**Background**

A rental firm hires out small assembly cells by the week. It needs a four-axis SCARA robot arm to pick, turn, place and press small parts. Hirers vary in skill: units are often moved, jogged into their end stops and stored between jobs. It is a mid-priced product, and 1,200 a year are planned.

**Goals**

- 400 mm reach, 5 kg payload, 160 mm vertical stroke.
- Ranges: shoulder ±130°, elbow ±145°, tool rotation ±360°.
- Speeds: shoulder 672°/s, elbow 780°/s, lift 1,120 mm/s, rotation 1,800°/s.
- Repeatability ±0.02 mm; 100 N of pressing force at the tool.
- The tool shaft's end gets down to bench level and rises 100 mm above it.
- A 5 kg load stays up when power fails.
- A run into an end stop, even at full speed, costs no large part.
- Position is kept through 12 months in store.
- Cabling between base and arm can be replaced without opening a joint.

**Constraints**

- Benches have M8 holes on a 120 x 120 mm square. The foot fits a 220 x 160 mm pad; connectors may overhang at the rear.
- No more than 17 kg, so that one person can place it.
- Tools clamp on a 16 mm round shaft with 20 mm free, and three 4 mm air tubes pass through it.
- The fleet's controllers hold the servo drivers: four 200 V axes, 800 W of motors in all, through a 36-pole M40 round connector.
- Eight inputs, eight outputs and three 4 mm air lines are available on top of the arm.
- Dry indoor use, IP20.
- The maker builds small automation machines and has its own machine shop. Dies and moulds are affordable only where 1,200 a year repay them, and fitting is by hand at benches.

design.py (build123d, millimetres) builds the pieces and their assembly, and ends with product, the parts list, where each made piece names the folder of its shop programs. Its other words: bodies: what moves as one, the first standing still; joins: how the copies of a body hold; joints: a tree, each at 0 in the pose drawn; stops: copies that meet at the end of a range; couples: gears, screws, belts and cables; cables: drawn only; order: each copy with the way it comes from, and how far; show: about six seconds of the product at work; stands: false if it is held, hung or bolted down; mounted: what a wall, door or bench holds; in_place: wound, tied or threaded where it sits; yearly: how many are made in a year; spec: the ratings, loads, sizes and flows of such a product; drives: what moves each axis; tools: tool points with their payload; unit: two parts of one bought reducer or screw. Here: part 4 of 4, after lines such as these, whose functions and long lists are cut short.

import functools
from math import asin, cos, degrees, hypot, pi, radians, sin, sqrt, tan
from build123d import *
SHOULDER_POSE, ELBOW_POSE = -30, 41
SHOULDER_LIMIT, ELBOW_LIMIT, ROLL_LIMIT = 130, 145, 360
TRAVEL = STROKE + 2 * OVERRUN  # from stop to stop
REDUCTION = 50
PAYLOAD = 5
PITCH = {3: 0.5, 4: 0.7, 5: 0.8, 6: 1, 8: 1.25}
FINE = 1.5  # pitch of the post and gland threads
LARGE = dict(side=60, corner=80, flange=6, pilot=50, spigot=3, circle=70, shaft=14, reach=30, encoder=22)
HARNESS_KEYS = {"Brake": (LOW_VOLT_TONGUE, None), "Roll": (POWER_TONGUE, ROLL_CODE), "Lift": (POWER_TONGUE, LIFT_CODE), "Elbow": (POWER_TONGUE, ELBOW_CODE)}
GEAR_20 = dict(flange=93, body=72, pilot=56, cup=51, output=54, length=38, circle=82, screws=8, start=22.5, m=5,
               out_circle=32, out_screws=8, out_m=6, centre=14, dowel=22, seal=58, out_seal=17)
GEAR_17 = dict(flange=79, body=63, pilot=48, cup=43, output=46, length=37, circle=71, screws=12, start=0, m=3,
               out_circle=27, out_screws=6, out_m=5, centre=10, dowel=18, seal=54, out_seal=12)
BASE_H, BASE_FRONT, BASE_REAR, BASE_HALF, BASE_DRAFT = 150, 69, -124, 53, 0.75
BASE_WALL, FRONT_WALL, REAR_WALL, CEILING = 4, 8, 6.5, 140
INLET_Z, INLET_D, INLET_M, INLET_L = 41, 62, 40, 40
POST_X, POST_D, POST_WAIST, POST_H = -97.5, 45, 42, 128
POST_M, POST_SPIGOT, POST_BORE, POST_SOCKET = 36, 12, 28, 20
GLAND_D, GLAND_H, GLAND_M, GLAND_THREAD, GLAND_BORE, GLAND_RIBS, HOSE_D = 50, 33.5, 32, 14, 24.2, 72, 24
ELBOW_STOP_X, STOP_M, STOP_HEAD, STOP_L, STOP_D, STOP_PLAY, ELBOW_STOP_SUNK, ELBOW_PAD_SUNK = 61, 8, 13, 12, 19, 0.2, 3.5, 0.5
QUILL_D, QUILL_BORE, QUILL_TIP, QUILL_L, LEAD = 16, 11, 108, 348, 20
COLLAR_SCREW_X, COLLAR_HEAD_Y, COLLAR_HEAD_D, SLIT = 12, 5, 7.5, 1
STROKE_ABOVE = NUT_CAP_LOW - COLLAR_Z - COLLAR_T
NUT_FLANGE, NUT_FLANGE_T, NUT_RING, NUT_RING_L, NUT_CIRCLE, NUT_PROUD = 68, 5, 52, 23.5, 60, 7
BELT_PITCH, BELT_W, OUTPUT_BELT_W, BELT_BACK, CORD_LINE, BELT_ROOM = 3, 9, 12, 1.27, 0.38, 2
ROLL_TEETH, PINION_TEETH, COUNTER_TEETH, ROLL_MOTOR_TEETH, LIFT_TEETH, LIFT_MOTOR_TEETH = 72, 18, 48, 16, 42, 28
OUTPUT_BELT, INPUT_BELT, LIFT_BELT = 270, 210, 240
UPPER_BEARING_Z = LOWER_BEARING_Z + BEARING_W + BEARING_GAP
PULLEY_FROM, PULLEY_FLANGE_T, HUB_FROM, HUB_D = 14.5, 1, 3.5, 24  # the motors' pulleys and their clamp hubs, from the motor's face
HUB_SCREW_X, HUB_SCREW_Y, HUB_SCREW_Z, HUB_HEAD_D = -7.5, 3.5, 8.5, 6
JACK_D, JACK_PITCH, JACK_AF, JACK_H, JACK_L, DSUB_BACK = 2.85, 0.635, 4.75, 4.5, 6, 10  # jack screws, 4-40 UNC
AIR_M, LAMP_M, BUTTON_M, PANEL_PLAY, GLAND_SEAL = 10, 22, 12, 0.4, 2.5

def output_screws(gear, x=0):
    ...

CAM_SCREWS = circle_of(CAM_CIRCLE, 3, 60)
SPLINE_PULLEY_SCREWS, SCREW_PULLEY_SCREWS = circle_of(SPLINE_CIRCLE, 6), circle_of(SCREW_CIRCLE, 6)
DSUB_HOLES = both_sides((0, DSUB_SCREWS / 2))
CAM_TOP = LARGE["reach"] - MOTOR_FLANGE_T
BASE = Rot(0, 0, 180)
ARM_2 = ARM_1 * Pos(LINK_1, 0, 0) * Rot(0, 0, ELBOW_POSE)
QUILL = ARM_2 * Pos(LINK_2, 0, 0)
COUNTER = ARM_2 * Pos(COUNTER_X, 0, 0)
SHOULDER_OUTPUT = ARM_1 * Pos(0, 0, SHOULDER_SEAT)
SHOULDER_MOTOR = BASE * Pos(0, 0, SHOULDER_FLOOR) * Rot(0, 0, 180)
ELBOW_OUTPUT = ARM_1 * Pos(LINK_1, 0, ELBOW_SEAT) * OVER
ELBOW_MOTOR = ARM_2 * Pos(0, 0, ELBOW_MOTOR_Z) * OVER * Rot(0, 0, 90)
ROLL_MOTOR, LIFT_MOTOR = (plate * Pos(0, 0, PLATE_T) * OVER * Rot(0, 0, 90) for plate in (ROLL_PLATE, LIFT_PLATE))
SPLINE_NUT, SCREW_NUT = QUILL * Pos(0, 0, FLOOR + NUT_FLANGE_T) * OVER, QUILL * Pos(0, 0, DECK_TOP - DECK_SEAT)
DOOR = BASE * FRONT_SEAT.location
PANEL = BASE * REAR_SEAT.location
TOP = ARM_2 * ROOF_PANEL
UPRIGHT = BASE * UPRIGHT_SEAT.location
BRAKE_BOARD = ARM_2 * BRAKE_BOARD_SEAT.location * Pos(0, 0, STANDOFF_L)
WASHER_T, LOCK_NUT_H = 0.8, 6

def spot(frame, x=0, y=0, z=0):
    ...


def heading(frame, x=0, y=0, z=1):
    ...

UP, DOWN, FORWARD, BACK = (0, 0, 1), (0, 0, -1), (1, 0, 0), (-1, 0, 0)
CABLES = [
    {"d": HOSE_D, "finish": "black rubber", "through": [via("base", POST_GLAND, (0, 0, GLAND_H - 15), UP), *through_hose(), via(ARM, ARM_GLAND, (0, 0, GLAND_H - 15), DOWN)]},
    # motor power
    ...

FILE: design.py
# ---------------------------------------------------------------- product

def made(folder, material, finish, **more):
    return {"folder": folder, "material": material, "finish": finish, **more}


def unit(name, finish, material, grams, *threads):
    return {"bought": name, "finish": finish, "material": material, "grams": grams, **({"threads": sum(threads, [])} if threads else {})}


def standard(name, finish="blackened steel"):
    return {"bought": name, "finish": finish}


def thread(d, z0, z1, points=((0, 0),), pitch=None, male=False):
    return [{"male": male, "d": d, "pitch": pitch or PITCH.get(d, FINE), "from": [x, y, z0], "to": [x, y, z1]} for x, y in points]


def some(piece, first, last=None):
    return [f"{piece}-{k}" for k in range(first, (last or first) + 1)]


def one(*pieces):
    return [f"{piece}-1" for piece in pieces]


def put(names, frame=BASE, way=UP, travel=40):
    return {"put": names, "from": heading(frame, *way), "travel": travel}


def put_along(names, frame, *moves):
    """The moves lead from the place outward."""
    return {"put": names, "path": [[Vector(move).length * v for v in heading(frame, *move)] for move in moves]}


def group(name, first, *steps):
    return {"group": name, "steps": [{"put": first}, *steps]}


def cam_steps(joint, n, motor):
    return [put(some("Motor key", n), motor, FORWARD, 10), put(one(f"{joint} wave generator"), motor), put(some("Cam washer", n), motor),
            put(some("Cam screw", 3 * n - 2, 3 * n), motor), put(some("Shaft screw", n), motor)]


def cam_parts(joint, n):
    return one(f"{joint} rotor", f"{joint} wave generator") + some("Motor key", n) + some("Cam washer", n) + some("Shaft screw", n) + some("Cam screw", 3 * n - 2, 3 * n)


def pulley_steps(joint, n, motor, *before):
    return [put(some("Motor plate", n), motor), put(some("Small motor screw", 2 * n - 1, 2 * n), motor, DOWN, 110), *before,
            put(one(f"{joint} motor pulley"), motor), put(some("Hub screw", n), motor, (0, 1, 0), 25)]


def panel_steps(n, frame):
    return [put(some("User socket", n), frame, DOWN, 15), put(some("Socket screw", 2 * n - 1, 2 * n), frame),
            put(some("Air union", 3 * n - 2, 3 * n), frame), put(some("Union nut", 3 * n - 2, 3 * n), frame, DOWN, 20)]


def earth_steps(first, last, frame, way, fastener, travel=15):
    return [put(names, frame, way, travel) for names in (some("Toothed washer", first, last), some("Earth lug", first, last), fastener)]


def hinge(name, on, moves, frame, limit=None, pose=0):
    return {"name": name, "type": "hinge", "on": on, "moves": moves, "at": spot(frame), "axis": UP, **({"range": [-limit - pose, limit - pose]} if limit else {})}


WHITE, BLUE, STEEL, BRIGHT, ALLOY = "#f0f0ee paint", "#1f45a3 paint", "steel", "stainless steel", "aluminium"
CASTING, BAR, SHEET = "aluminium A356", "aluminium 6061-T6", "aluminium 5052-H32"
SHOULDER_SERVO = "AC servo motor 200 V 400 W 1.27 N m, 6000 rpm, 60 frame, with shaft seal and absolute encoder"
ELBOW_SERVO = "AC servo motor 200 V 200 W 0.64 N m, 6500 rpm, 60 frame, with shaft seal and absolute encoder, sockets code C"
LIFT_SERVO = "AC servo motor 200 V 100 W 0.32 N m, 6000 rpm, 40 frame, with 24 V spring brake and absolute encoder, sockets code B"
ROLL_SERVO = "AC servo motor 200 V 100 W 0.32 N m, 6000 rpm, 40 frame, with shaft seal and absolute encoder, sockets code A"
SHOULDER_UNIT, ELBOW_UNIT = (f"strain wave reducer size {size}, high-torque type, 50:1, with crossed roller bearing and lip seal" for size in (20, 17))
BALL_SCREW, SPLINE = "ball screw spline shaft 16 x 20 C5 with rotary nut", "rotary ball spline nut 16"
HOLDER = "flush battery holder for 3 AA cells, 4.5 V, with lid"
SHAFT_END = thread(4, LARGE["reach"], LARGE["reach"] - 11)
CAM_TAPS = thread(3, CAM_TOP, CAM_TOP - 9, CAM_SCREWS)
PULLEY_TAP = [{"male": False, "d": 3, "pitch": PITCH[3], "from": [HUB_SCREW_X, -SLIT / 2, HUB_SCREW_Z], "to": [HUB_SCREW_X, HUB_SCREW_Y - HUB_D / 2, HUB_SCREW_Z]}]
MOTOR_CODES = {"Roll": "A", "Lift": "B", "Elbow": "C"}
ARM_PLUGS = [f"{axis} {kind} plug-1" for kind in ("power", "encoder") for axis in MOTOR_CODES]

product = {
    "name": "Four-axis SCARA robot, 400 mm reach",
    "yearly": 1200,
    "pieces": {
        "Base": made("base", CASTING, WHITE, threads=thread(POST_M, BASE_H, CEILING, [(POST_X, 0)])),
        "Bottom plate": made("bottom_plate", "steel DC01", "zinc steel"),
        "Rear panel": made("rear_panel", "steel DC01", WHITE),
        "Connector plate": made("connector_plate", "steel DC01", "zinc steel"),
        "Post": made("post", "stainless steel 304", BRIGHT, threads=thread(POST_M, -3, -POST_SPIGOT, male=True) + thread(GLAND_M, POST_H, POST_H - GLAND_THREAD - 1)),
        "Junction board": made("junction_board", "FR4", "green plastic"),
        "Brake board": made("brake_board", "FR4", "green plastic"),
        "Shoulder flange": made("shoulder_flange", BAR, ALLOY),
        "Elbow flange": made("elbow_flange", BAR, ALLOY),
        "Cam washer": made("cam_washer", "mild steel S235", "blackened steel"),
        "First arm": made("first_arm", CASTING, WHITE),
        "Shoulder cap": made("shoulder_cap", BAR, WHITE),
        "Elbow cover": made("elbow_cover", SHEET, WHITE),
        "Second arm": made("second_arm", CASTING, BLUE),
        "Nut cap": made("nut_cap", BAR, BLUE),
        "Port cover": made("port_cover", SHEET, BLUE),
        "Roll pulley": made("roll_pulley", BAR, ALLOY),
        "Lift pulley": made("lift_pulley", BAR, ALLOY),
        "Counter pulley": made("counter_pulley", BAR, ALLOY),
        "Countershaft": made("countershaft", "steel C45", "blackened steel"),
        "Belt flange": made("belt_flange", "free-cutting steel 11SMnPb30", "blackened steel"),
        "Bearing spacer": made("bearing_spacer", "free-cutting steel 11SMnPb30", "blackened steel"),
        "Bearing housing": made("bearing_housing", BAR, ALLOY),
        "Motor plate": made("motor_plate", "mild steel S235", "zinc steel"),
        "Nut plate": made("nut_plate", BAR, ALLOY),
        "Stop collar": made("stop_collar", "steel C45", "nickel"),
        "Hose bracket": made("hose_bracket", "steel DC01", WHITE),
        "Harness anchor": made("harness_anchor", "steel DC01", "zinc steel"),
        "Cover": made("cover", "ABS V0", "#f0f0ee plastic"),

        "Shoulder stator": unit(SHOULDER_SERVO, "dark grey paint", "steel", 950),
        "Shoulder rotor": unit(SHOULDER_SERVO, STEEL, "steel", 290, SHAFT_END),
        "Shoulder encoder": unit(SHOULDER_SERVO, "black plastic", "PBT-GF30", 70),
        "Elbow stator": unit(ELBOW_SERVO, "dark grey paint", "steel", 630),
        "Elbow rotor": unit(ELBOW_SERVO, STEEL, "steel", 200, SHAFT_END),
        "Elbow encoder": unit(ELBOW_SERVO, "black plastic", "PBT-GF30", 70),
        "Lift stator": unit(LIFT_SERVO, "dark grey paint", "steel", 330),
        "Lift rotor": unit(LIFT_SERVO, STEEL, "steel", 110),
        "Lift brake": unit(LIFT_SERVO, STEEL, "steel", 200),
        "Lift encoder": unit(LIFT_SERVO, "black plastic", "PBT-GF30", 40),
        "Roll stator": unit(ROLL_SERVO, "dark grey paint", "steel", 330),
        "Roll rotor": unit(ROLL_SERVO, STEEL, "steel", 90),
        "Roll encoder": unit(ROLL_SERVO, "black plastic", "PBT-GF30", 40),
        "Shoulder circular spline": unit(SHOULDER_UNIT, STEEL, "steel", 600),
        "Shoulder flexspline": unit(SHOULDER_UNIT, STEEL, "steel", 250, thread(6, GEAR_20["length"], GEAR_20["length"] - 10, output_screws(GEAR_20))),
        "Shoulder wave generator": unit(SHOULDER_UNIT, STEEL, "steel", 130, CAM_TAPS),
        "Elbow circular spline": unit(ELBOW_UNIT, STEEL, "steel", 410),
        "Elbow flexspline": unit(ELBOW_UNIT, STEEL, "steel", 180, thread(5, GEAR_17["length"], GEAR_17["length"] - 10, output_screws(GEAR_17))),
        "Elbow wave generator": unit(ELBOW_UNIT, STEEL, "steel", 90, CAM_TAPS),
        "Quill": unit(BALL_SCREW, BRIGHT, "steel", 270),
        "Screw nut": unit(BALL_SCREW, STEEL, "steel", 250, thread(4, -NUT_PROUD, 11 - NUT_PROUD, SCREW_PULLEY_SCREWS)),
        "Screw nut bearing": unit(BALL_SCREW, STEEL, "steel", 200),
        "Spline nut": unit(SPLINE, STEEL, "steel", 280, thread(5, -NUT_PROUD, 11 - NUT_PROUD, SPLINE_PULLEY_SCREWS)),
        "Spline nut bearing": unit(SPLINE, STEEL, "steel", 200),
        "Roll motor pulley": unit("flanged timing pulley 3GT with clamp hub, 16 teeth, bore 8 H7", ALLOY, "aluminium", 13, PULLEY_TAP),
        "Lift motor pulley": unit("flanged timing pulley 3GT with clamp hub, 28 teeth, bore 8 H7 with keyway", ALLOY, "aluminium", 25, PULLEY_TAP),
        "Roll pinion": unit("steel timing pulley 3GT without flanges, 18 teeth, bore 10 H7, cross hole 2", "blackened steel", "steel", 11),
        "Pinion pin": unit("slotted spring pin ISO 8752 2 x 12", "blackened steel", "spring steel", 0.2),
        "Roll output belt": unit(f"timing belt {OUTPUT_BELT}-3GT-{OUTPUT_BELT_W}", "black rubber", "rubber CR", 8),
        "Roll input belt": unit(f"timing belt {INPUT_BELT}-3GT-{BELT_W}", "black rubber", "rubber CR", 5),
        "Lift belt": unit(f"timing belt {LIFT_BELT}-3GT-{BELT_W}", "black rubber", "rubber CR", 5),
        "Bearing outer ring": standard("BEARING 6800", STEEL),  # clearance C3, 8 to 23 microns, of which the journal takes 3 to 12
        "Bearing inner ring": standard("BEARING 6800", STEEL),
        "Shoulder flange seal": standard("ORING 58x1.5", "black rubber"),
        "Motor seal": standard("ORING 53x1.5", "black rubber"),
        "Cap seal": standard("ORING 75x1.5", "black rubber"),
        "Shoulder output seal": standard("ORING 17x1.5", "black rubber"),
        "Elbow flange seal": standard("ORING 54x1.5", "black rubber"),
        "Elbow output seal": standard("ORING 12x1.5", "black rubber"),
        "Motor key": unit("parallel key DIN 6885 A 5 x 5 x 14", STEEL, "steel", 2.5),
        "Lift key": unit("parallel key DIN 6885 A 3 x 3 x 14", STEEL, "steel", 0.9),
        "Stop pin": unit("hardened parallel pin with internal thread ISO 8735 A 12 m6 x 32", STEEL, "steel", 25),
        "Stop sleeve": unit("polyurethane sleeve 11.6 x 16 x 5, 95 Shore A", "black rubber", "TPU", 0.6),
        "Stop screw": standard(f"ISO4762 M{STOP_M}x{STOP_L}"),  # class 12.9
        "Stop pad": unit("polyurethane sleeve 12.6 x 19 x 5, 95 Shore A", "black rubber", "TPU", 1),
        "Quill ring": unit("round wire retaining ring DIN 7993 A 16", STEEL, "spring steel", 0.7),
        "Quill buffer": unit("polyurethane buffer ring 15.5 x 30 x 3", "black rubber", "TPU", 2),
        "Hose gland": unit("swivel conduit gland M32 x 1.5 with strain relief, for a 24 mm hose", "#b9bcc0 plastic", "PA6", 45, thread(GLAND_M, 0, -GLAND_THREAD, male=True)),
        "Gland washer": unit("gland sealing washer M32", "#b9bcc0 plastic", "PA6", 3),
        "Gland nut": unit("lock nut M32 x 1.5", "nickel", "brass", 16, thread(GLAND_M, 0, LOCK_NUT_H)),
        "Robot connector": unit("round panel connector M40 x 1.5, keyed, 36 poles, 250 V 13 A", "#14307d plastic", "PA6", 130, thread(INLET_M, 0, -GLAND_THREAD, male=True)),
        "Connector nut": unit("lock nut M40 x 1.5", "nickel", "brass", 28, thread(INLET_M, 0, LOCK_NUT_H)),
        "User socket": unit("D-sub socket, 26 poles, 24 V 1 A, with a plug-in header behind", "nickel", "steel", 12, thread(JACK_D, 0, -4, DSUB_HOLES, JACK_PITCH)),
        "Socket screw": unit("D-sub jack screw 4-40 UNC", "nickel", "brass", 1, thread(JACK_D, 0, -JACK_L, pitch=JACK_PITCH, male=True)),
        "Air union": unit("push-in bulkhead union for 4 mm tube, M10 x 1", "nickel", "brass", 9, thread(AIR_M, 0, -13, pitch=1, male=True)),
        "Lamp": unit("pilot lamp 22 mm, LED 24 V 0.5 W", "#e8601c plastic", "PC", 18, thread(LAMP_M, 0, -12, pitch=1, male=True)),
        "Lamp nut": unit("lock nut M22 x 1", "black plastic", "PA6", 2, thread(LAMP_M, 0, 5, pitch=1)),
        "Brake button": unit("push button 12 mm, momentary, 24 V 2 A", "black plastic", "PA6", 6, thread(BUTTON_M, 0, -12, pitch=0.75, male=True)),
        "Button nut": unit("lock nut M12 x 0.75", "nickel", "brass", 1.5, thread(BUTTON_M, 0, 3, pitch=0.75)),
        "Power plug": unit("keyed motor plug, 4 poles, 250 V 9 A", "black plastic", "PBT-GF30", 4),
        "Encoder plug": unit("keyed encoder plug, 6 poles and screen", "black plastic", "PBT-GF30", 4),
        **{f"{axis} power plug": unit(f"keyed motor plug, code {code}, 4 poles, 250 V 9 A", "black plastic", "PBT-GF30", 4) for axis, code in MOTOR_CODES.items()},
        **{f"{axis} encoder plug": unit(f"keyed encoder plug, code {code}, 6 poles and screen", "black plastic", "PBT-GF30", 4) for axis, code in MOTOR_CODES.items()},
        "Brake plug": unit("keyed brake plug, 2 poles, 24 V 1 A", "black plastic", "PBT-GF30", 4),
        "User plug": unit("keyed signal plug, 20 poles, 24 V 1 A", "black plastic", "PBT-GF30", 4),
        **{f"{axis} harness plug": unit(f"harness plug, code {code}, 4 poles, 250 V 9 A", "black plastic", "PBT-GF30", 4) for axis, code in MOTOR_CODES.items()},
        **{f"{axis} harness socket": unit(f"snap-in panel socket, code {code}, 4 poles, 250 V 9 A", "black plastic", "PA6", 4) for axis, code in MOTOR_CODES.items()},
        "Brake harness plug": unit("keyed square signal plug, 2 x 2 poles, 24 V 3 A", "white plastic", "PBT-GF30", 3),
        "Brake harness socket": unit("keyed square snap-in signal socket, 2 x 2 poles, 24 V 3 A", "white plastic", "PA6", 3),
        "Cable tie": unit("cable tie 7.6 x 150", "black plastic", "PA6", 1.5),
        "Battery holder": unit(HOLDER, "#121212 plastic", "ABS", 26),
        "Battery lid": unit(HOLDER, "#121212 plastic", "ABS", 5),
        "Earth lug": unit("upright crimp ring terminal M4 for a 2.5 mm2 earth wire", "nickel", "copper", 1.2),
        "Toothed washer": unit("toothed washer DIN 6798 A 4.3", "zinc steel", "steel", 0.2),
        "Earth stud": standard("STUD M4x8", "zinc steel"),
        "Earth nut": standard("ISO4032 M4", "zinc steel"),
        "Cell": {"bought": "CELL AA"},
        "Dowel": standard("ISO2338 4x10", STEEL),
        "Shaft clip": standard("DIN6799 7"),
        "Clinch nut": standard("CLINCH M4", "zinc steel"),
        "Standoff": standard("STANDOFF M3x8", "zinc steel"),
        "Union nut": standard("ISO4035 M10x1", "nickel"),
        "Slot washer": standard("ISO7089 M4", "zinc steel"),
        "Holder screw": standard("ISO10642 M3x8"),
        **{name: standard(f"ISO7380 {size}", BRIGHT) for name, size in {
            "Bottom screw": "M4x8", "Panel screw": "M4x10", "Elbow cover screw": "M3x6", "Nut cap screw": "M4x8", "Roof screw": "M4x8", "Housing screw": "M4x10"}.items()},
        **{name: standard(f"ISO4762 {size}", BRIGHT) for name, size in {
            "Board screw": "M3x6", "Collar screw": "M4x16", "Port screw": "M3x6", "Rim screw": "M3x8", "Earth screw": "M4x8"}.items()},
        **{name: standard(f"ISO4762 {size}") for name, size in {
            "Shoulder motor screw": "M5x16", "Shoulder gear screw": "M5x30", "Shaft screw": "M4x12", "Cam screw": "M3x10", "Shoulder output screw": "M6x16",
            "Elbow output screw": "M5x16", "Elbow motor screw": "M4x12", "Elbow gear screw": "M3x25", "Spline flange screw": "M4x12", "Roll pulley screw": "M5x16",
            "Slot screw": "M4x12", "Small motor screw": "M4x10", "Nut plate screw": "M4x10", "Screw flange screw": "M4x10", "Lift pulley screw": "M4x20",
            "Heel screw": "M4x8", "Toe screw": "M4x8", "Pulley screw": "M3x6", "Connector plate screw": "M4x8", "Hub screw": "M3x10"}.items()},
    },
    "bodies": {
        "base": one("Base"),
        "shoulder rotor": cam_parts("Shoulder", 1),
        "first arm": one("First arm", "Shoulder flexspline", "Elbow flexspline", "Shoulder output seal", "Elbow output seal", "Shoulder cap", "Cap seal", "Elbow cover", "Stop pin", "Stop sleeve")
        + some("Dowel", 1, 2) + some("Shoulder output screw", 1, 8) + some("Elbow output screw", 1, 6) + some("Elbow cover screw", 1, 4),
        "second arm": one("Second arm", "Elbow stator", "Elbow encoder", "Elbow flange", "Elbow circular spline", "Elbow flange seal", "Spline nut bearing", "Screw nut bearing",
                          "Roll output belt", "Roll input belt", "Lift belt", "Bearing housing", "Roll stator", "Roll encoder", "Nut plate", "Lift stator", "Lift brake",
                          "Lift encoder", "Nut cap", "Port cover", "Hose bracket", "Gland washer", "Gland nut", "Lamp", "Lamp nut", "Brake button", "Button nut", "Brake plug", "Brake board", "Cover",
                          "Harness anchor", "Stop screw", "Stop pad")
        + [f"{piece}-2" for piece in ("Hose gland", "User socket", "User plug", "Cable tie", "Motor seal", "Earth screw")]
        + some("Elbow motor screw", 1, 4) + some("Elbow gear screw", 1, 12) + some("Spline flange screw", 1, 6) + some("Screw flange screw", 1, 6)
        + some("Bearing outer ring", 1, 2) + some("Slot washer", 1, 11) + some("Slot screw", 1, 8) + some("Housing screw", 1, 3) + some("Motor plate", 1, 2) + some("Small motor screw", 1, 4)
        + some("Dowel", 3, 4) + some("Nut plate screw", 1, 4) + some("Nut cap screw", 1, 3) + some("Port screw", 1, 2) + some("Heel screw", 1, 2) + some("Toe screw", 1, 2)
        + some("Clinch nut", 1, 4) + ARM_PLUGS + some("Rim screw", 1, 8) + some("Roof screw", 1, 4)
        + some("Standoff", 5, 8) + some("Board screw", 5, 8) + some("Socket screw", 3, 4) + some("Air union", 4, 6) + some("Union nut", 4, 6)
        + some("Earth stud", 2, 3) + some("Earth nut", 2, 3) + [f"{piece}-{k}" for piece in ("Toothed washer", "Earth lug") for k in (2, 3, 7)],
        "elbow rotor": cam_parts("Elbow", 2),
        "spline nut": one("Spline nut", "Roll pulley") + some("Roll pulley screw", 1, 6),
        "quill": one("Quill", "Quill buffer", "Quill ring") + some("Stop collar", 1, 2) + some("Collar screw", 1, 2),
        "countershaft": one("Countershaft", "Roll pinion", "Pinion pin", "Belt flange", "Bearing spacer", "Shaft clip", "Counter pulley") + some("Pulley screw", 1, 4) + some("Bearing inner ring", 1, 2),
        "roll rotor": one("Roll rotor", "Roll motor pulley", "Hub screw"),
        "screw nut": one("Screw nut", "Lift pulley") + some("Lift pulley screw", 1, 6),
        "lift rotor": one("Lift rotor", "Lift motor pulley", "Lift key") + some("Hub screw", 2),
    },
    "joins": [
        ["Cap seal-1", "Shoulder cap-1", "press"],
        ["Cap seal-1", "First arm-1", "press"],
        ["Dowel-1", "Shoulder flexspline-1", "press"],
        ["Dowel-2", "Elbow flexspline-1", "press"],
        *[[dowel, "Second arm-1", "press"] for dowel in some("Dowel", 3, 4)],
        ["Roll pinion-1", "Countershaft-1", "press"],
        *[["Pinion pin-1", name, "press"] for name in one("Countershaft", "Roll pinion")],
        *[[f"{joint} motor pulley-1", f"{joint} rotor-1", "clamp"] for joint in ("Roll", "Lift")],
        ["Quill buffer-1", "Quill-1", "press"],
        *[[collar, "Quill-1", "clamp"] for collar in some("Stop collar", 1, 2)],
        ["Stop pin-1", "First arm-1", "press"],
        ["Stop sleeve-1", "Stop pin-1", "press"],
        ["Stop pad-1", "Stop screw-1", "press"],
        *[[inner, "Countershaft-1", "press"] for inner in some("Bearing inner ring", 1, 2)],
        ["Earth stud-1", "Rear panel-1", "press"],
        *[[name, "Connector plate-1", "press"] for name in some("Standoff", 1, 4) + some("Earth stud", 4, 5)],
        *[[name, "Hose bracket-1", "press"] for name in some("Standoff", 5, 8) + some("Clinch nut", 1, 4) + some("Earth stud", 2, 3)],
        ["Power plug-1", "Shoulder stator-1", "press"],
        ["Encoder plug-1", "Shoulder encoder-1", "press"],
        *[[f"{joint} {kind} plug-1", f"{joint} {part}-1", "press"] for kind, part in (("power", "stator"), ("encoder", "encoder")) for joint in MOTOR_CODES],
        ["Brake plug-1", "Lift brake-1", "press"],
        *[[f"User plug-{k}", f"User socket-{k}", "press"] for k in (1, 2)],
        *[[f"{name} harness plug-1", f"{name} harness socket-1", "press"] for name in HARNESS_KEYS],
        *[[f"{name} harness socket-1", "Connector plate-1", "snap"] for name in HARNESS_KEYS],
        ["Battery lid-1", "Battery holder-1", "snap"],
        ["Cable tie-1", "Connector plate-1", "tie"],
        ["Cable tie-2", "Harness anchor-1", "tie"],
    ],
    "joints": [
        hinge("shoulder", "base", "first arm", SHOULDER_OUTPUT * Pos(0, 0, GEAR_20["length"] - 9), SHOULDER_LIMIT, SHOULDER_POSE),
        hinge("elbow", "first arm", "second arm", ELBOW_OUTPUT * Pos(0, 0, GEAR_17["length"] - 9), ELBOW_LIMIT, ELBOW_POSE),
        hinge("roll", "second arm", "spline nut", SPLINE_NUT, ROLL_LIMIT),
        # The controller keeps the lift to its stroke, an overrun short of each stop.
        {"name": "lift", "type": "slide", "on": "spline nut", "moves": "quill", "at": spot(SPLINE_NUT), "axis": UP, "range": [STROKE_ABOVE - TRAVEL, STROKE_ABOVE]},
        hinge("shoulder rotor", "base", "shoulder rotor", SHOULDER_MOTOR),
        hinge("elbow rotor", "second arm", "elbow rotor", ELBOW_MOTOR),
        hinge("countershaft", "second arm", "countershaft", COUNTER * Pos(0, 0, UPPER_BEARING_Z)),
        hinge("roll rotor", "second arm", "roll rotor", ROLL_MOTOR),
        hinge("screw nut", "second arm", "screw nut", SCREW_NUT),
        hinge("lift rotor", "second arm", "lift rotor", LIFT_MOTOR),
    ],
    "stops": [
        {"joint": "lift", "at": STROKE_ABOVE, "between": one("Stop collar", "Nut cap")},
        {"joint": "lift", "at": STROKE_ABOVE - TRAVEL, "between": one("Quill buffer", "Screw nut")},
    ],
    "couples": [
        {"follows": "shoulder rotor", "drive": "shoulder", "ratio": -REDUCTION, "between": one("Shoulder wave generator", "Shoulder flexspline"), "unit": True},
        {"follows": "elbow rotor", "drive": "elbow", "ratio": REDUCTION, "between": one("Elbow wave generator", "Elbow flexspline"), "unit": True},
        {"follows": "countershaft", "drive": "roll", "ratio": ROLL_TEETH / PINION_TEETH, "between": one("Roll pinion", "Roll pulley"), "belt": "Roll output belt-1"},
        {"follows": "roll rotor", "drive": "countershaft", "ratio": COUNTER_TEETH / ROLL_MOTOR_TEETH, "between": one("Roll motor pulley", "Counter pulley"), "belt": "Roll input belt-1"},
        # The screw nut also turns once for each turn of the roll, to keep the quill at its height; a couple names one drive
        {"follows": "screw nut", "drive": "lift", "ratio": -360 / LEAD, "between": one("Screw nut", "Quill"), "unit": True},
        {"follows": "lift rotor", "drive": "screw nut", "ratio": LIFT_TEETH / LIFT_MOTOR_TEETH, "between": one("Lift motor pulley", "Lift pulley"), "belt": "Lift belt-1"},
    ],
    # Shoulder and elbow are rated by their reducers; lift and roll by 0.32 and 0.95 N m through 1.5:1 and a 20 mm lead, and through 12:1, less losses.
    # The lift's peak is for speeding up its own rotor, brake and nut. The controller keeps the force at the quill to 120 N,
    # so that the shoulder's bearing takes 76 N m at full reach, of the 91 that it is rated for (225 at rest).
    # Only the lift has a brake. A full load turns the quill down through the braked nut with 0.17 N m; the roll motor's shaft seal alone
    # holds 0.025 x 12 = 0.30 N m against that, and on a stop the roll's driver shorts its windings.
    # The seal's drag fades with wear, so the roll motor must have a spring brake too; it isn't modelled yet.
    "drives": [
        {"joint": "shoulder", "by": one("Shoulder stator", "Shoulder rotor"), "rated": 33, "peak": 73, "speed": 672},
        {"joint": "elbow", "by": one("Elbow stator", "Elbow rotor"), "rated": 21, "peak": 44, "speed": 780},
        {"joint": "lift", "by": one("Lift stator", "Lift rotor"), "rated": 120, "peak": 360, "speed": 1120, "brake": True, "with": "roll"},
        {"joint": "roll", "by": one("Roll stator", "Roll rotor"), "rated": 3.4, "peak": 9, "speed": 1800},
    ],
    "tools": [{"on": "Quill-1", "at": spot(QUILL, z=QUILL_TIP), "payload_kg": PAYLOAD}],
    # Electrics. The controller holds the drivers and the stop circuit; every rail enters at the robot connector (36 poles, 13 A each).
    #   200 V, three phases and earth, from the four servo drivers, whose current limits are set to the reducers' ratings: shoulder 1.9 A (4.1 peak, 4 x 0.75 mm2),
    #     elbow 1.4 A (2.9 peak), lift and roll 1.0 A (3.0 peak; 4 x 0.34 mm2 each). Orange leads; the last three are plugged at the connector plate,
    #     where each plug is coded for its own socket, as it is at the motor.
    #   Earth, 2.5 mm2 green and yellow: from the connector to the rear panel, the base and the connector plate, from there through the hose to the hose bracket,
    #     and on to the second arm. It passes no plug inside the robot: each lug has its own stud or screw.
    #     The controller's breaker and its drivers' current limits guard the motor leads.
    #   5 V 0.4 A from the controller: one cable to the junction board, then one to each encoder plug, with its serial pair.
    #     The three leads of the harness share one plug on the board, so they can't be swapped. Each screen runs from its encoder's case through poles of its own
    #     to the board, where four plated holes and their standoffs bond it to the earthed connector plate, and on through the robot connector to the controller.
    #   4.5 V 0.2 mA from three AA cells: red and black leads to the junction board, through a 50 mA fuse and a diode to the four encoders' battery pins.
    #     Nothing else feeds those pins, so each encoder warns of flat cells at 3.1 V. The cells are changed with the controller on.
    #   24 V 0.3 A from the controller: one lead to the brake board, plugged at the connector plate with a square plug that fits no motor socket.
    #     The brake output, or the release button, feeds the lift brake (0.25 A),
    #     whose coil is clamped at 34 V so that it closes in about 20 ms; the servo-on output feeds the lamp (0.02 A).
    #   Emergency stop, gate and enabling switch brake the motors, then cut the drivers' supply and the brake output in the controller.
    #   User lines (8 in, 8 out, 24 V 1 A) and three air tubes run from the rear panel to the top of the second arm.
    "cables": CABLES,
    # Screws in the drives and the stops go in with thread locker. Two dowels, in a hole and a slot, set the nut plate over the spline nut.
    # The shoulder's dowel is pressed into the reducer on the bench, with an anvil in the open cup, so that no force passes the bearing.
    # The stop pin (m6) is 0.01 to 0.04 tight, and goes in with retaining compound. The pinion's cross hole is drilled through it and the shaft together; each is drawn with its own
    # The countershaft's bearings are pressed on by their inner rings, and slide in the housing, where the lower one floats.
    # Belts are slipped over their pulleys with the motor or the housing slid in, then taken up in the slots
    # Hose, glands, leads and plugs come as one spare part, and its plugs pass the bracket and the post one at a time. It is fitted at the second arm,
    # the cover is slid down over it, and then it is screwed into the post. For service the cover slides up the hose.
    "order": [
        {"put": one("Base")},
        group("shoulder motor", one("Shoulder stator", "Shoulder rotor", "Shoulder encoder"), put(one("Motor seal")), put(one("Shoulder flange")),
              put(some("Shoulder motor screw", 1, 4), way=DOWN, travel=110), *cam_steps("Shoulder", 1, SHOULDER_MOTOR)),
        put(["@shoulder motor"], travel=130),
        put(one("Shoulder flange seal")),
        group("shoulder reducer", one("Shoulder circular spline", "Shoulder flexspline"), put(one("Dowel"))),
        put(["@shoulder reducer"]),
        put(some("Shoulder gear screw", 1, 8), travel=60),
        put(one("Shoulder output seal")),
        put(one("Post")),
        group("first arm", one("First arm"), put(one("Stop pin"), way=DOWN), put(one("Stop sleeve"), way=DOWN)),
        put(["@first arm"], travel=50),
        put(some("Shoulder output screw", 1, 8)),
        group("cap", one("Shoulder cap"), {"put": one("Cap seal"), "in_place": "opened"}),
        put(["@cap"]),
        group("second arm", one("Second arm"), put(one("Stop screw"), way=DOWN), put(one("Stop pad"), way=DOWN),
              put(one("Elbow circular spline", "Elbow flexspline"), travel=70), put(one("Elbow flange seal")), put(one("Elbow flange")),
              put(some("Elbow gear screw", 1, 12)), put(some("Dowel", 2) + one("Elbow output seal"), way=DOWN),
              put(one("Port cover"), way=DOWN), put(some("Port screw", 1, 2), way=DOWN)),
        put(["@second arm"]),
        put(some("Elbow output screw", 1, 6), way=DOWN, travel=50),
        put(one("Elbow cover"), way=DOWN),
        put(some("Elbow cover screw", 1, 4), way=DOWN),
        group("elbow motor", one("Elbow stator", "Elbow rotor", "Elbow encoder"), *cam_steps("Elbow", 2, ELBOW_MOTOR)),
        put(some("Motor seal", 2)),
        put(["@elbow motor"], travel=60),
        put(some("Elbow motor screw", 1, 4), travel=90),
        put(one("Spline nut bearing", "Spline nut"), travel=100),
        put(some("Spline flange screw", 1, 6), travel=70),
        put(one("Roll pulley"), travel=50),
        put(some("Roll pulley screw", 1, 6), travel=50),
        group("countershaft", one("Countershaft"), put(one("Roll pinion"), way=DOWN), put(one("Pinion pin"), COUNTER, FORWARD, 20), put(one("Belt flange"), way=DOWN),
              put(some("Bearing outer ring", 2) + some("Bearing inner ring", 2), way=DOWN), put(one("Bearing spacer"), way=DOWN), put(one("Bearing housing"), way=DOWN),
              put(one("Bearing outer ring", "Bearing inner ring"), way=DOWN), put(one("Shaft clip"), COUNTER, BACK, 20)),
        put(["@countershaft"], travel=60),
        {"put": one("Roll output belt"), "in_place": "threaded"},
        put(some("Slot washer", 1, 3), way=DOWN),
        put(some("Housing screw", 1, 3), way=DOWN),
        put(one("Counter pulley")),
        put(some("Pulley screw", 1, 4)),
        group("roll motor", one("Roll stator", "Roll rotor", "Roll encoder"), *pulley_steps("Roll", 1, ROLL_MOTOR), {"put": one("Roll input belt"), "in_place": "threaded"}),
        put(["@roll motor"], travel=110),
        put(some("Slot washer", 4, 7), travel=90),
        put(some("Slot screw", 1, 4), travel=100),
        group("lift motor", one("Lift stator", "Lift rotor", "Lift brake", "Lift encoder"), *pulley_steps("Lift", 2, LIFT_MOTOR, put(one("Lift key"), LIFT_MOTOR, FORWARD, 10))),
        group("lift unit", one("Nut plate"), put(one("Quill", "Screw nut", "Screw nut bearing"), travel=160), put(some("Screw flange screw", 1, 6), travel=200),
              put(one("Lift pulley"), way=DOWN, travel=150), put(some("Lift pulley screw", 1, 6), way=DOWN, travel=160), put(["@lift motor"]),
              put(some("Slot washer", 8, 11), travel=120), put(some("Slot screw", 5, 8), travel=130), {"put": one("Lift belt"), "in_place": "threaded"},
              put(one("Quill buffer")), put(some("Stop collar", 2)), {"put": one("Quill ring"), "in_place": "opened"}, put(some("Collar screw", 2), QUILL, (0, 1, 0))),
        put(some("Dowel", 3, 4)),
        put(["@lift unit"], travel=230),
        put(some("Nut plate screw", 1, 4), travel=130),
        put(one("Nut cap"), way=DOWN, travel=80),
        put(some("Nut cap screw", 1, 3), way=DOWN, travel=80),
        put(one("Stop collar"), way=DOWN),
        put(one("Collar screw"), QUILL, (0, 1, 0)),
        group("bracket", one("Hose bracket"), put(some("Clinch nut", 1, 4), TOP, DOWN, 15), put(some("Standoff", 5, 8) + some("Earth stud", 2, 3), BRAKE_BOARD, DOWN, 15),
              *earth_steps(2, 3, BRAKE_BOARD, UP, some("Earth nut", 2, 3)),
              put(one("Brake board"), BRAKE_BOARD, travel=15), put(some("Board screw", 5, 8), BRAKE_BOARD, travel=15), *panel_steps(2, TOP),
              put(one("Brake button"), TOP), put(one("Button nut"), TOP, DOWN, 20), put(one("Lamp"), TOP), put(one("Lamp nut"), TOP, DOWN, 30)),
        *earth_steps(7, 7, BASE, UP, some("Earth screw", 2), 90),
        put(["@bracket"], travel=220),
        put(some("Heel screw", 1, 2) + some("Toe screw", 1, 2), travel=200),
        put(one("Gland washer"), TOP),
        put(some("Hose gland", 2), TOP),
        put_along(one("Harness anchor"), TOP, (0, 0, -10), (0, 70, 0)),
        put_along(one("Gland nut"), TOP, (0, 0, -7.75), (0, 70, 0)),
        {"put": some("Cable tie", 2), "in_place": "tied"},
        put_along(ARM_PLUGS, ARM_2, (0, 0, 10), (0, -60, 0)),
        put_along(one("Brake plug"), ARM_2, (0, 0, 10), (0, 60, 0)),
        put_along(some("User plug", 2), TOP, (0, 0, -10), (0, 60, 0)),
        put(one("Cover"), travel=250),
        put(some("Rim screw", 1, 8)),
        put(some("Roof screw", 1, 4), TOP),
        put(one("Hose gland")),
        group("connector plate", one("Connector plate"), put(some("Standoff", 1, 4) + some("Earth stud", 4, 5), UPRIGHT, DOWN, 15), put(one("Junction board"), UPRIGHT, travel=15),
              put(some("Board screw", 1, 4), UPRIGHT, travel=15), put([f"{name} harness socket-1" for name in HARNESS_KEYS], UPRIGHT, DOWN, 15)),
        put(["@connector plate"], way=DOWN, travel=140),
        put(some("Connector plate screw", 1, 2), way=DOWN, travel=45),
        put(one("Power plug", "Encoder plug"), way=DOWN, travel=70),
        put(one("Battery holder"), DOOR),
        put(some("Holder screw", 1, 2), DOOR),
        {"put": one("Cable tie"), "in_place": "tied"},
        put(some("Toothed washer", 4, 5), UPRIGHT, travel=80),
        put_along(some("Earth lug", 4, 5), UPRIGHT, (0, 0, 10), (10, 0, 0), (0, 0, 70)),
        put(some("Earth nut", 4, 5), UPRIGHT, travel=80),
        put([f"{name} harness plug-1" for name in HARNESS_KEYS], UPRIGHT, travel=80),

        group("panel", one("Rear panel"), put(one("Earth stud"), PANEL), put(one("Robot connector"), PANEL), put(one("Connector nut"), PANEL, DOWN), *panel_steps(1, PANEL),
              *earth_steps(1, 1, PANEL, DOWN, one("Earth nut")), put(one("User plug"), PANEL, DOWN, 10)),
        put(["@panel"], PANEL),
        put(some("Panel screw", 1, 4), PANEL),
        *earth_steps(6, 6, BASE, DOWN, one("Earth screw"), 45),
        put(one("Bottom plate"), way=DOWN),
        put(some("Bottom screw", 1, 4), way=DOWN),
        put(some("Cell", 1, 3), DOOR),
        put(one("Battery lid"), DOOR),
    ],
    "show": [
        {"move": {"shoulder": -25, "elbow": -85, "roll": -60}, "seconds": 1},
        {"move": {"lift": -100}, "seconds": 0.5},
        {"move": {"lift": 0}, "seconds": 0.5},
        {"move": {"shoulder": 75, "elbow": 25, "roll": 180}, "seconds": 1.6},
        {"move": {"lift": -100}, "seconds": 0.5},
        {"move": {"lift": 0}, "seconds": 0.5},
        {"move": {"shoulder": 0, "elbow": 0, "roll": 0}, "seconds": 1.4},
    ],
    "stands": False,
    "mounted": one("Base"),
    "spec": {"grams": 15000, "volts": 200, "watts": 800, "ip": 20},  # estimated mass, with hose and harness
}
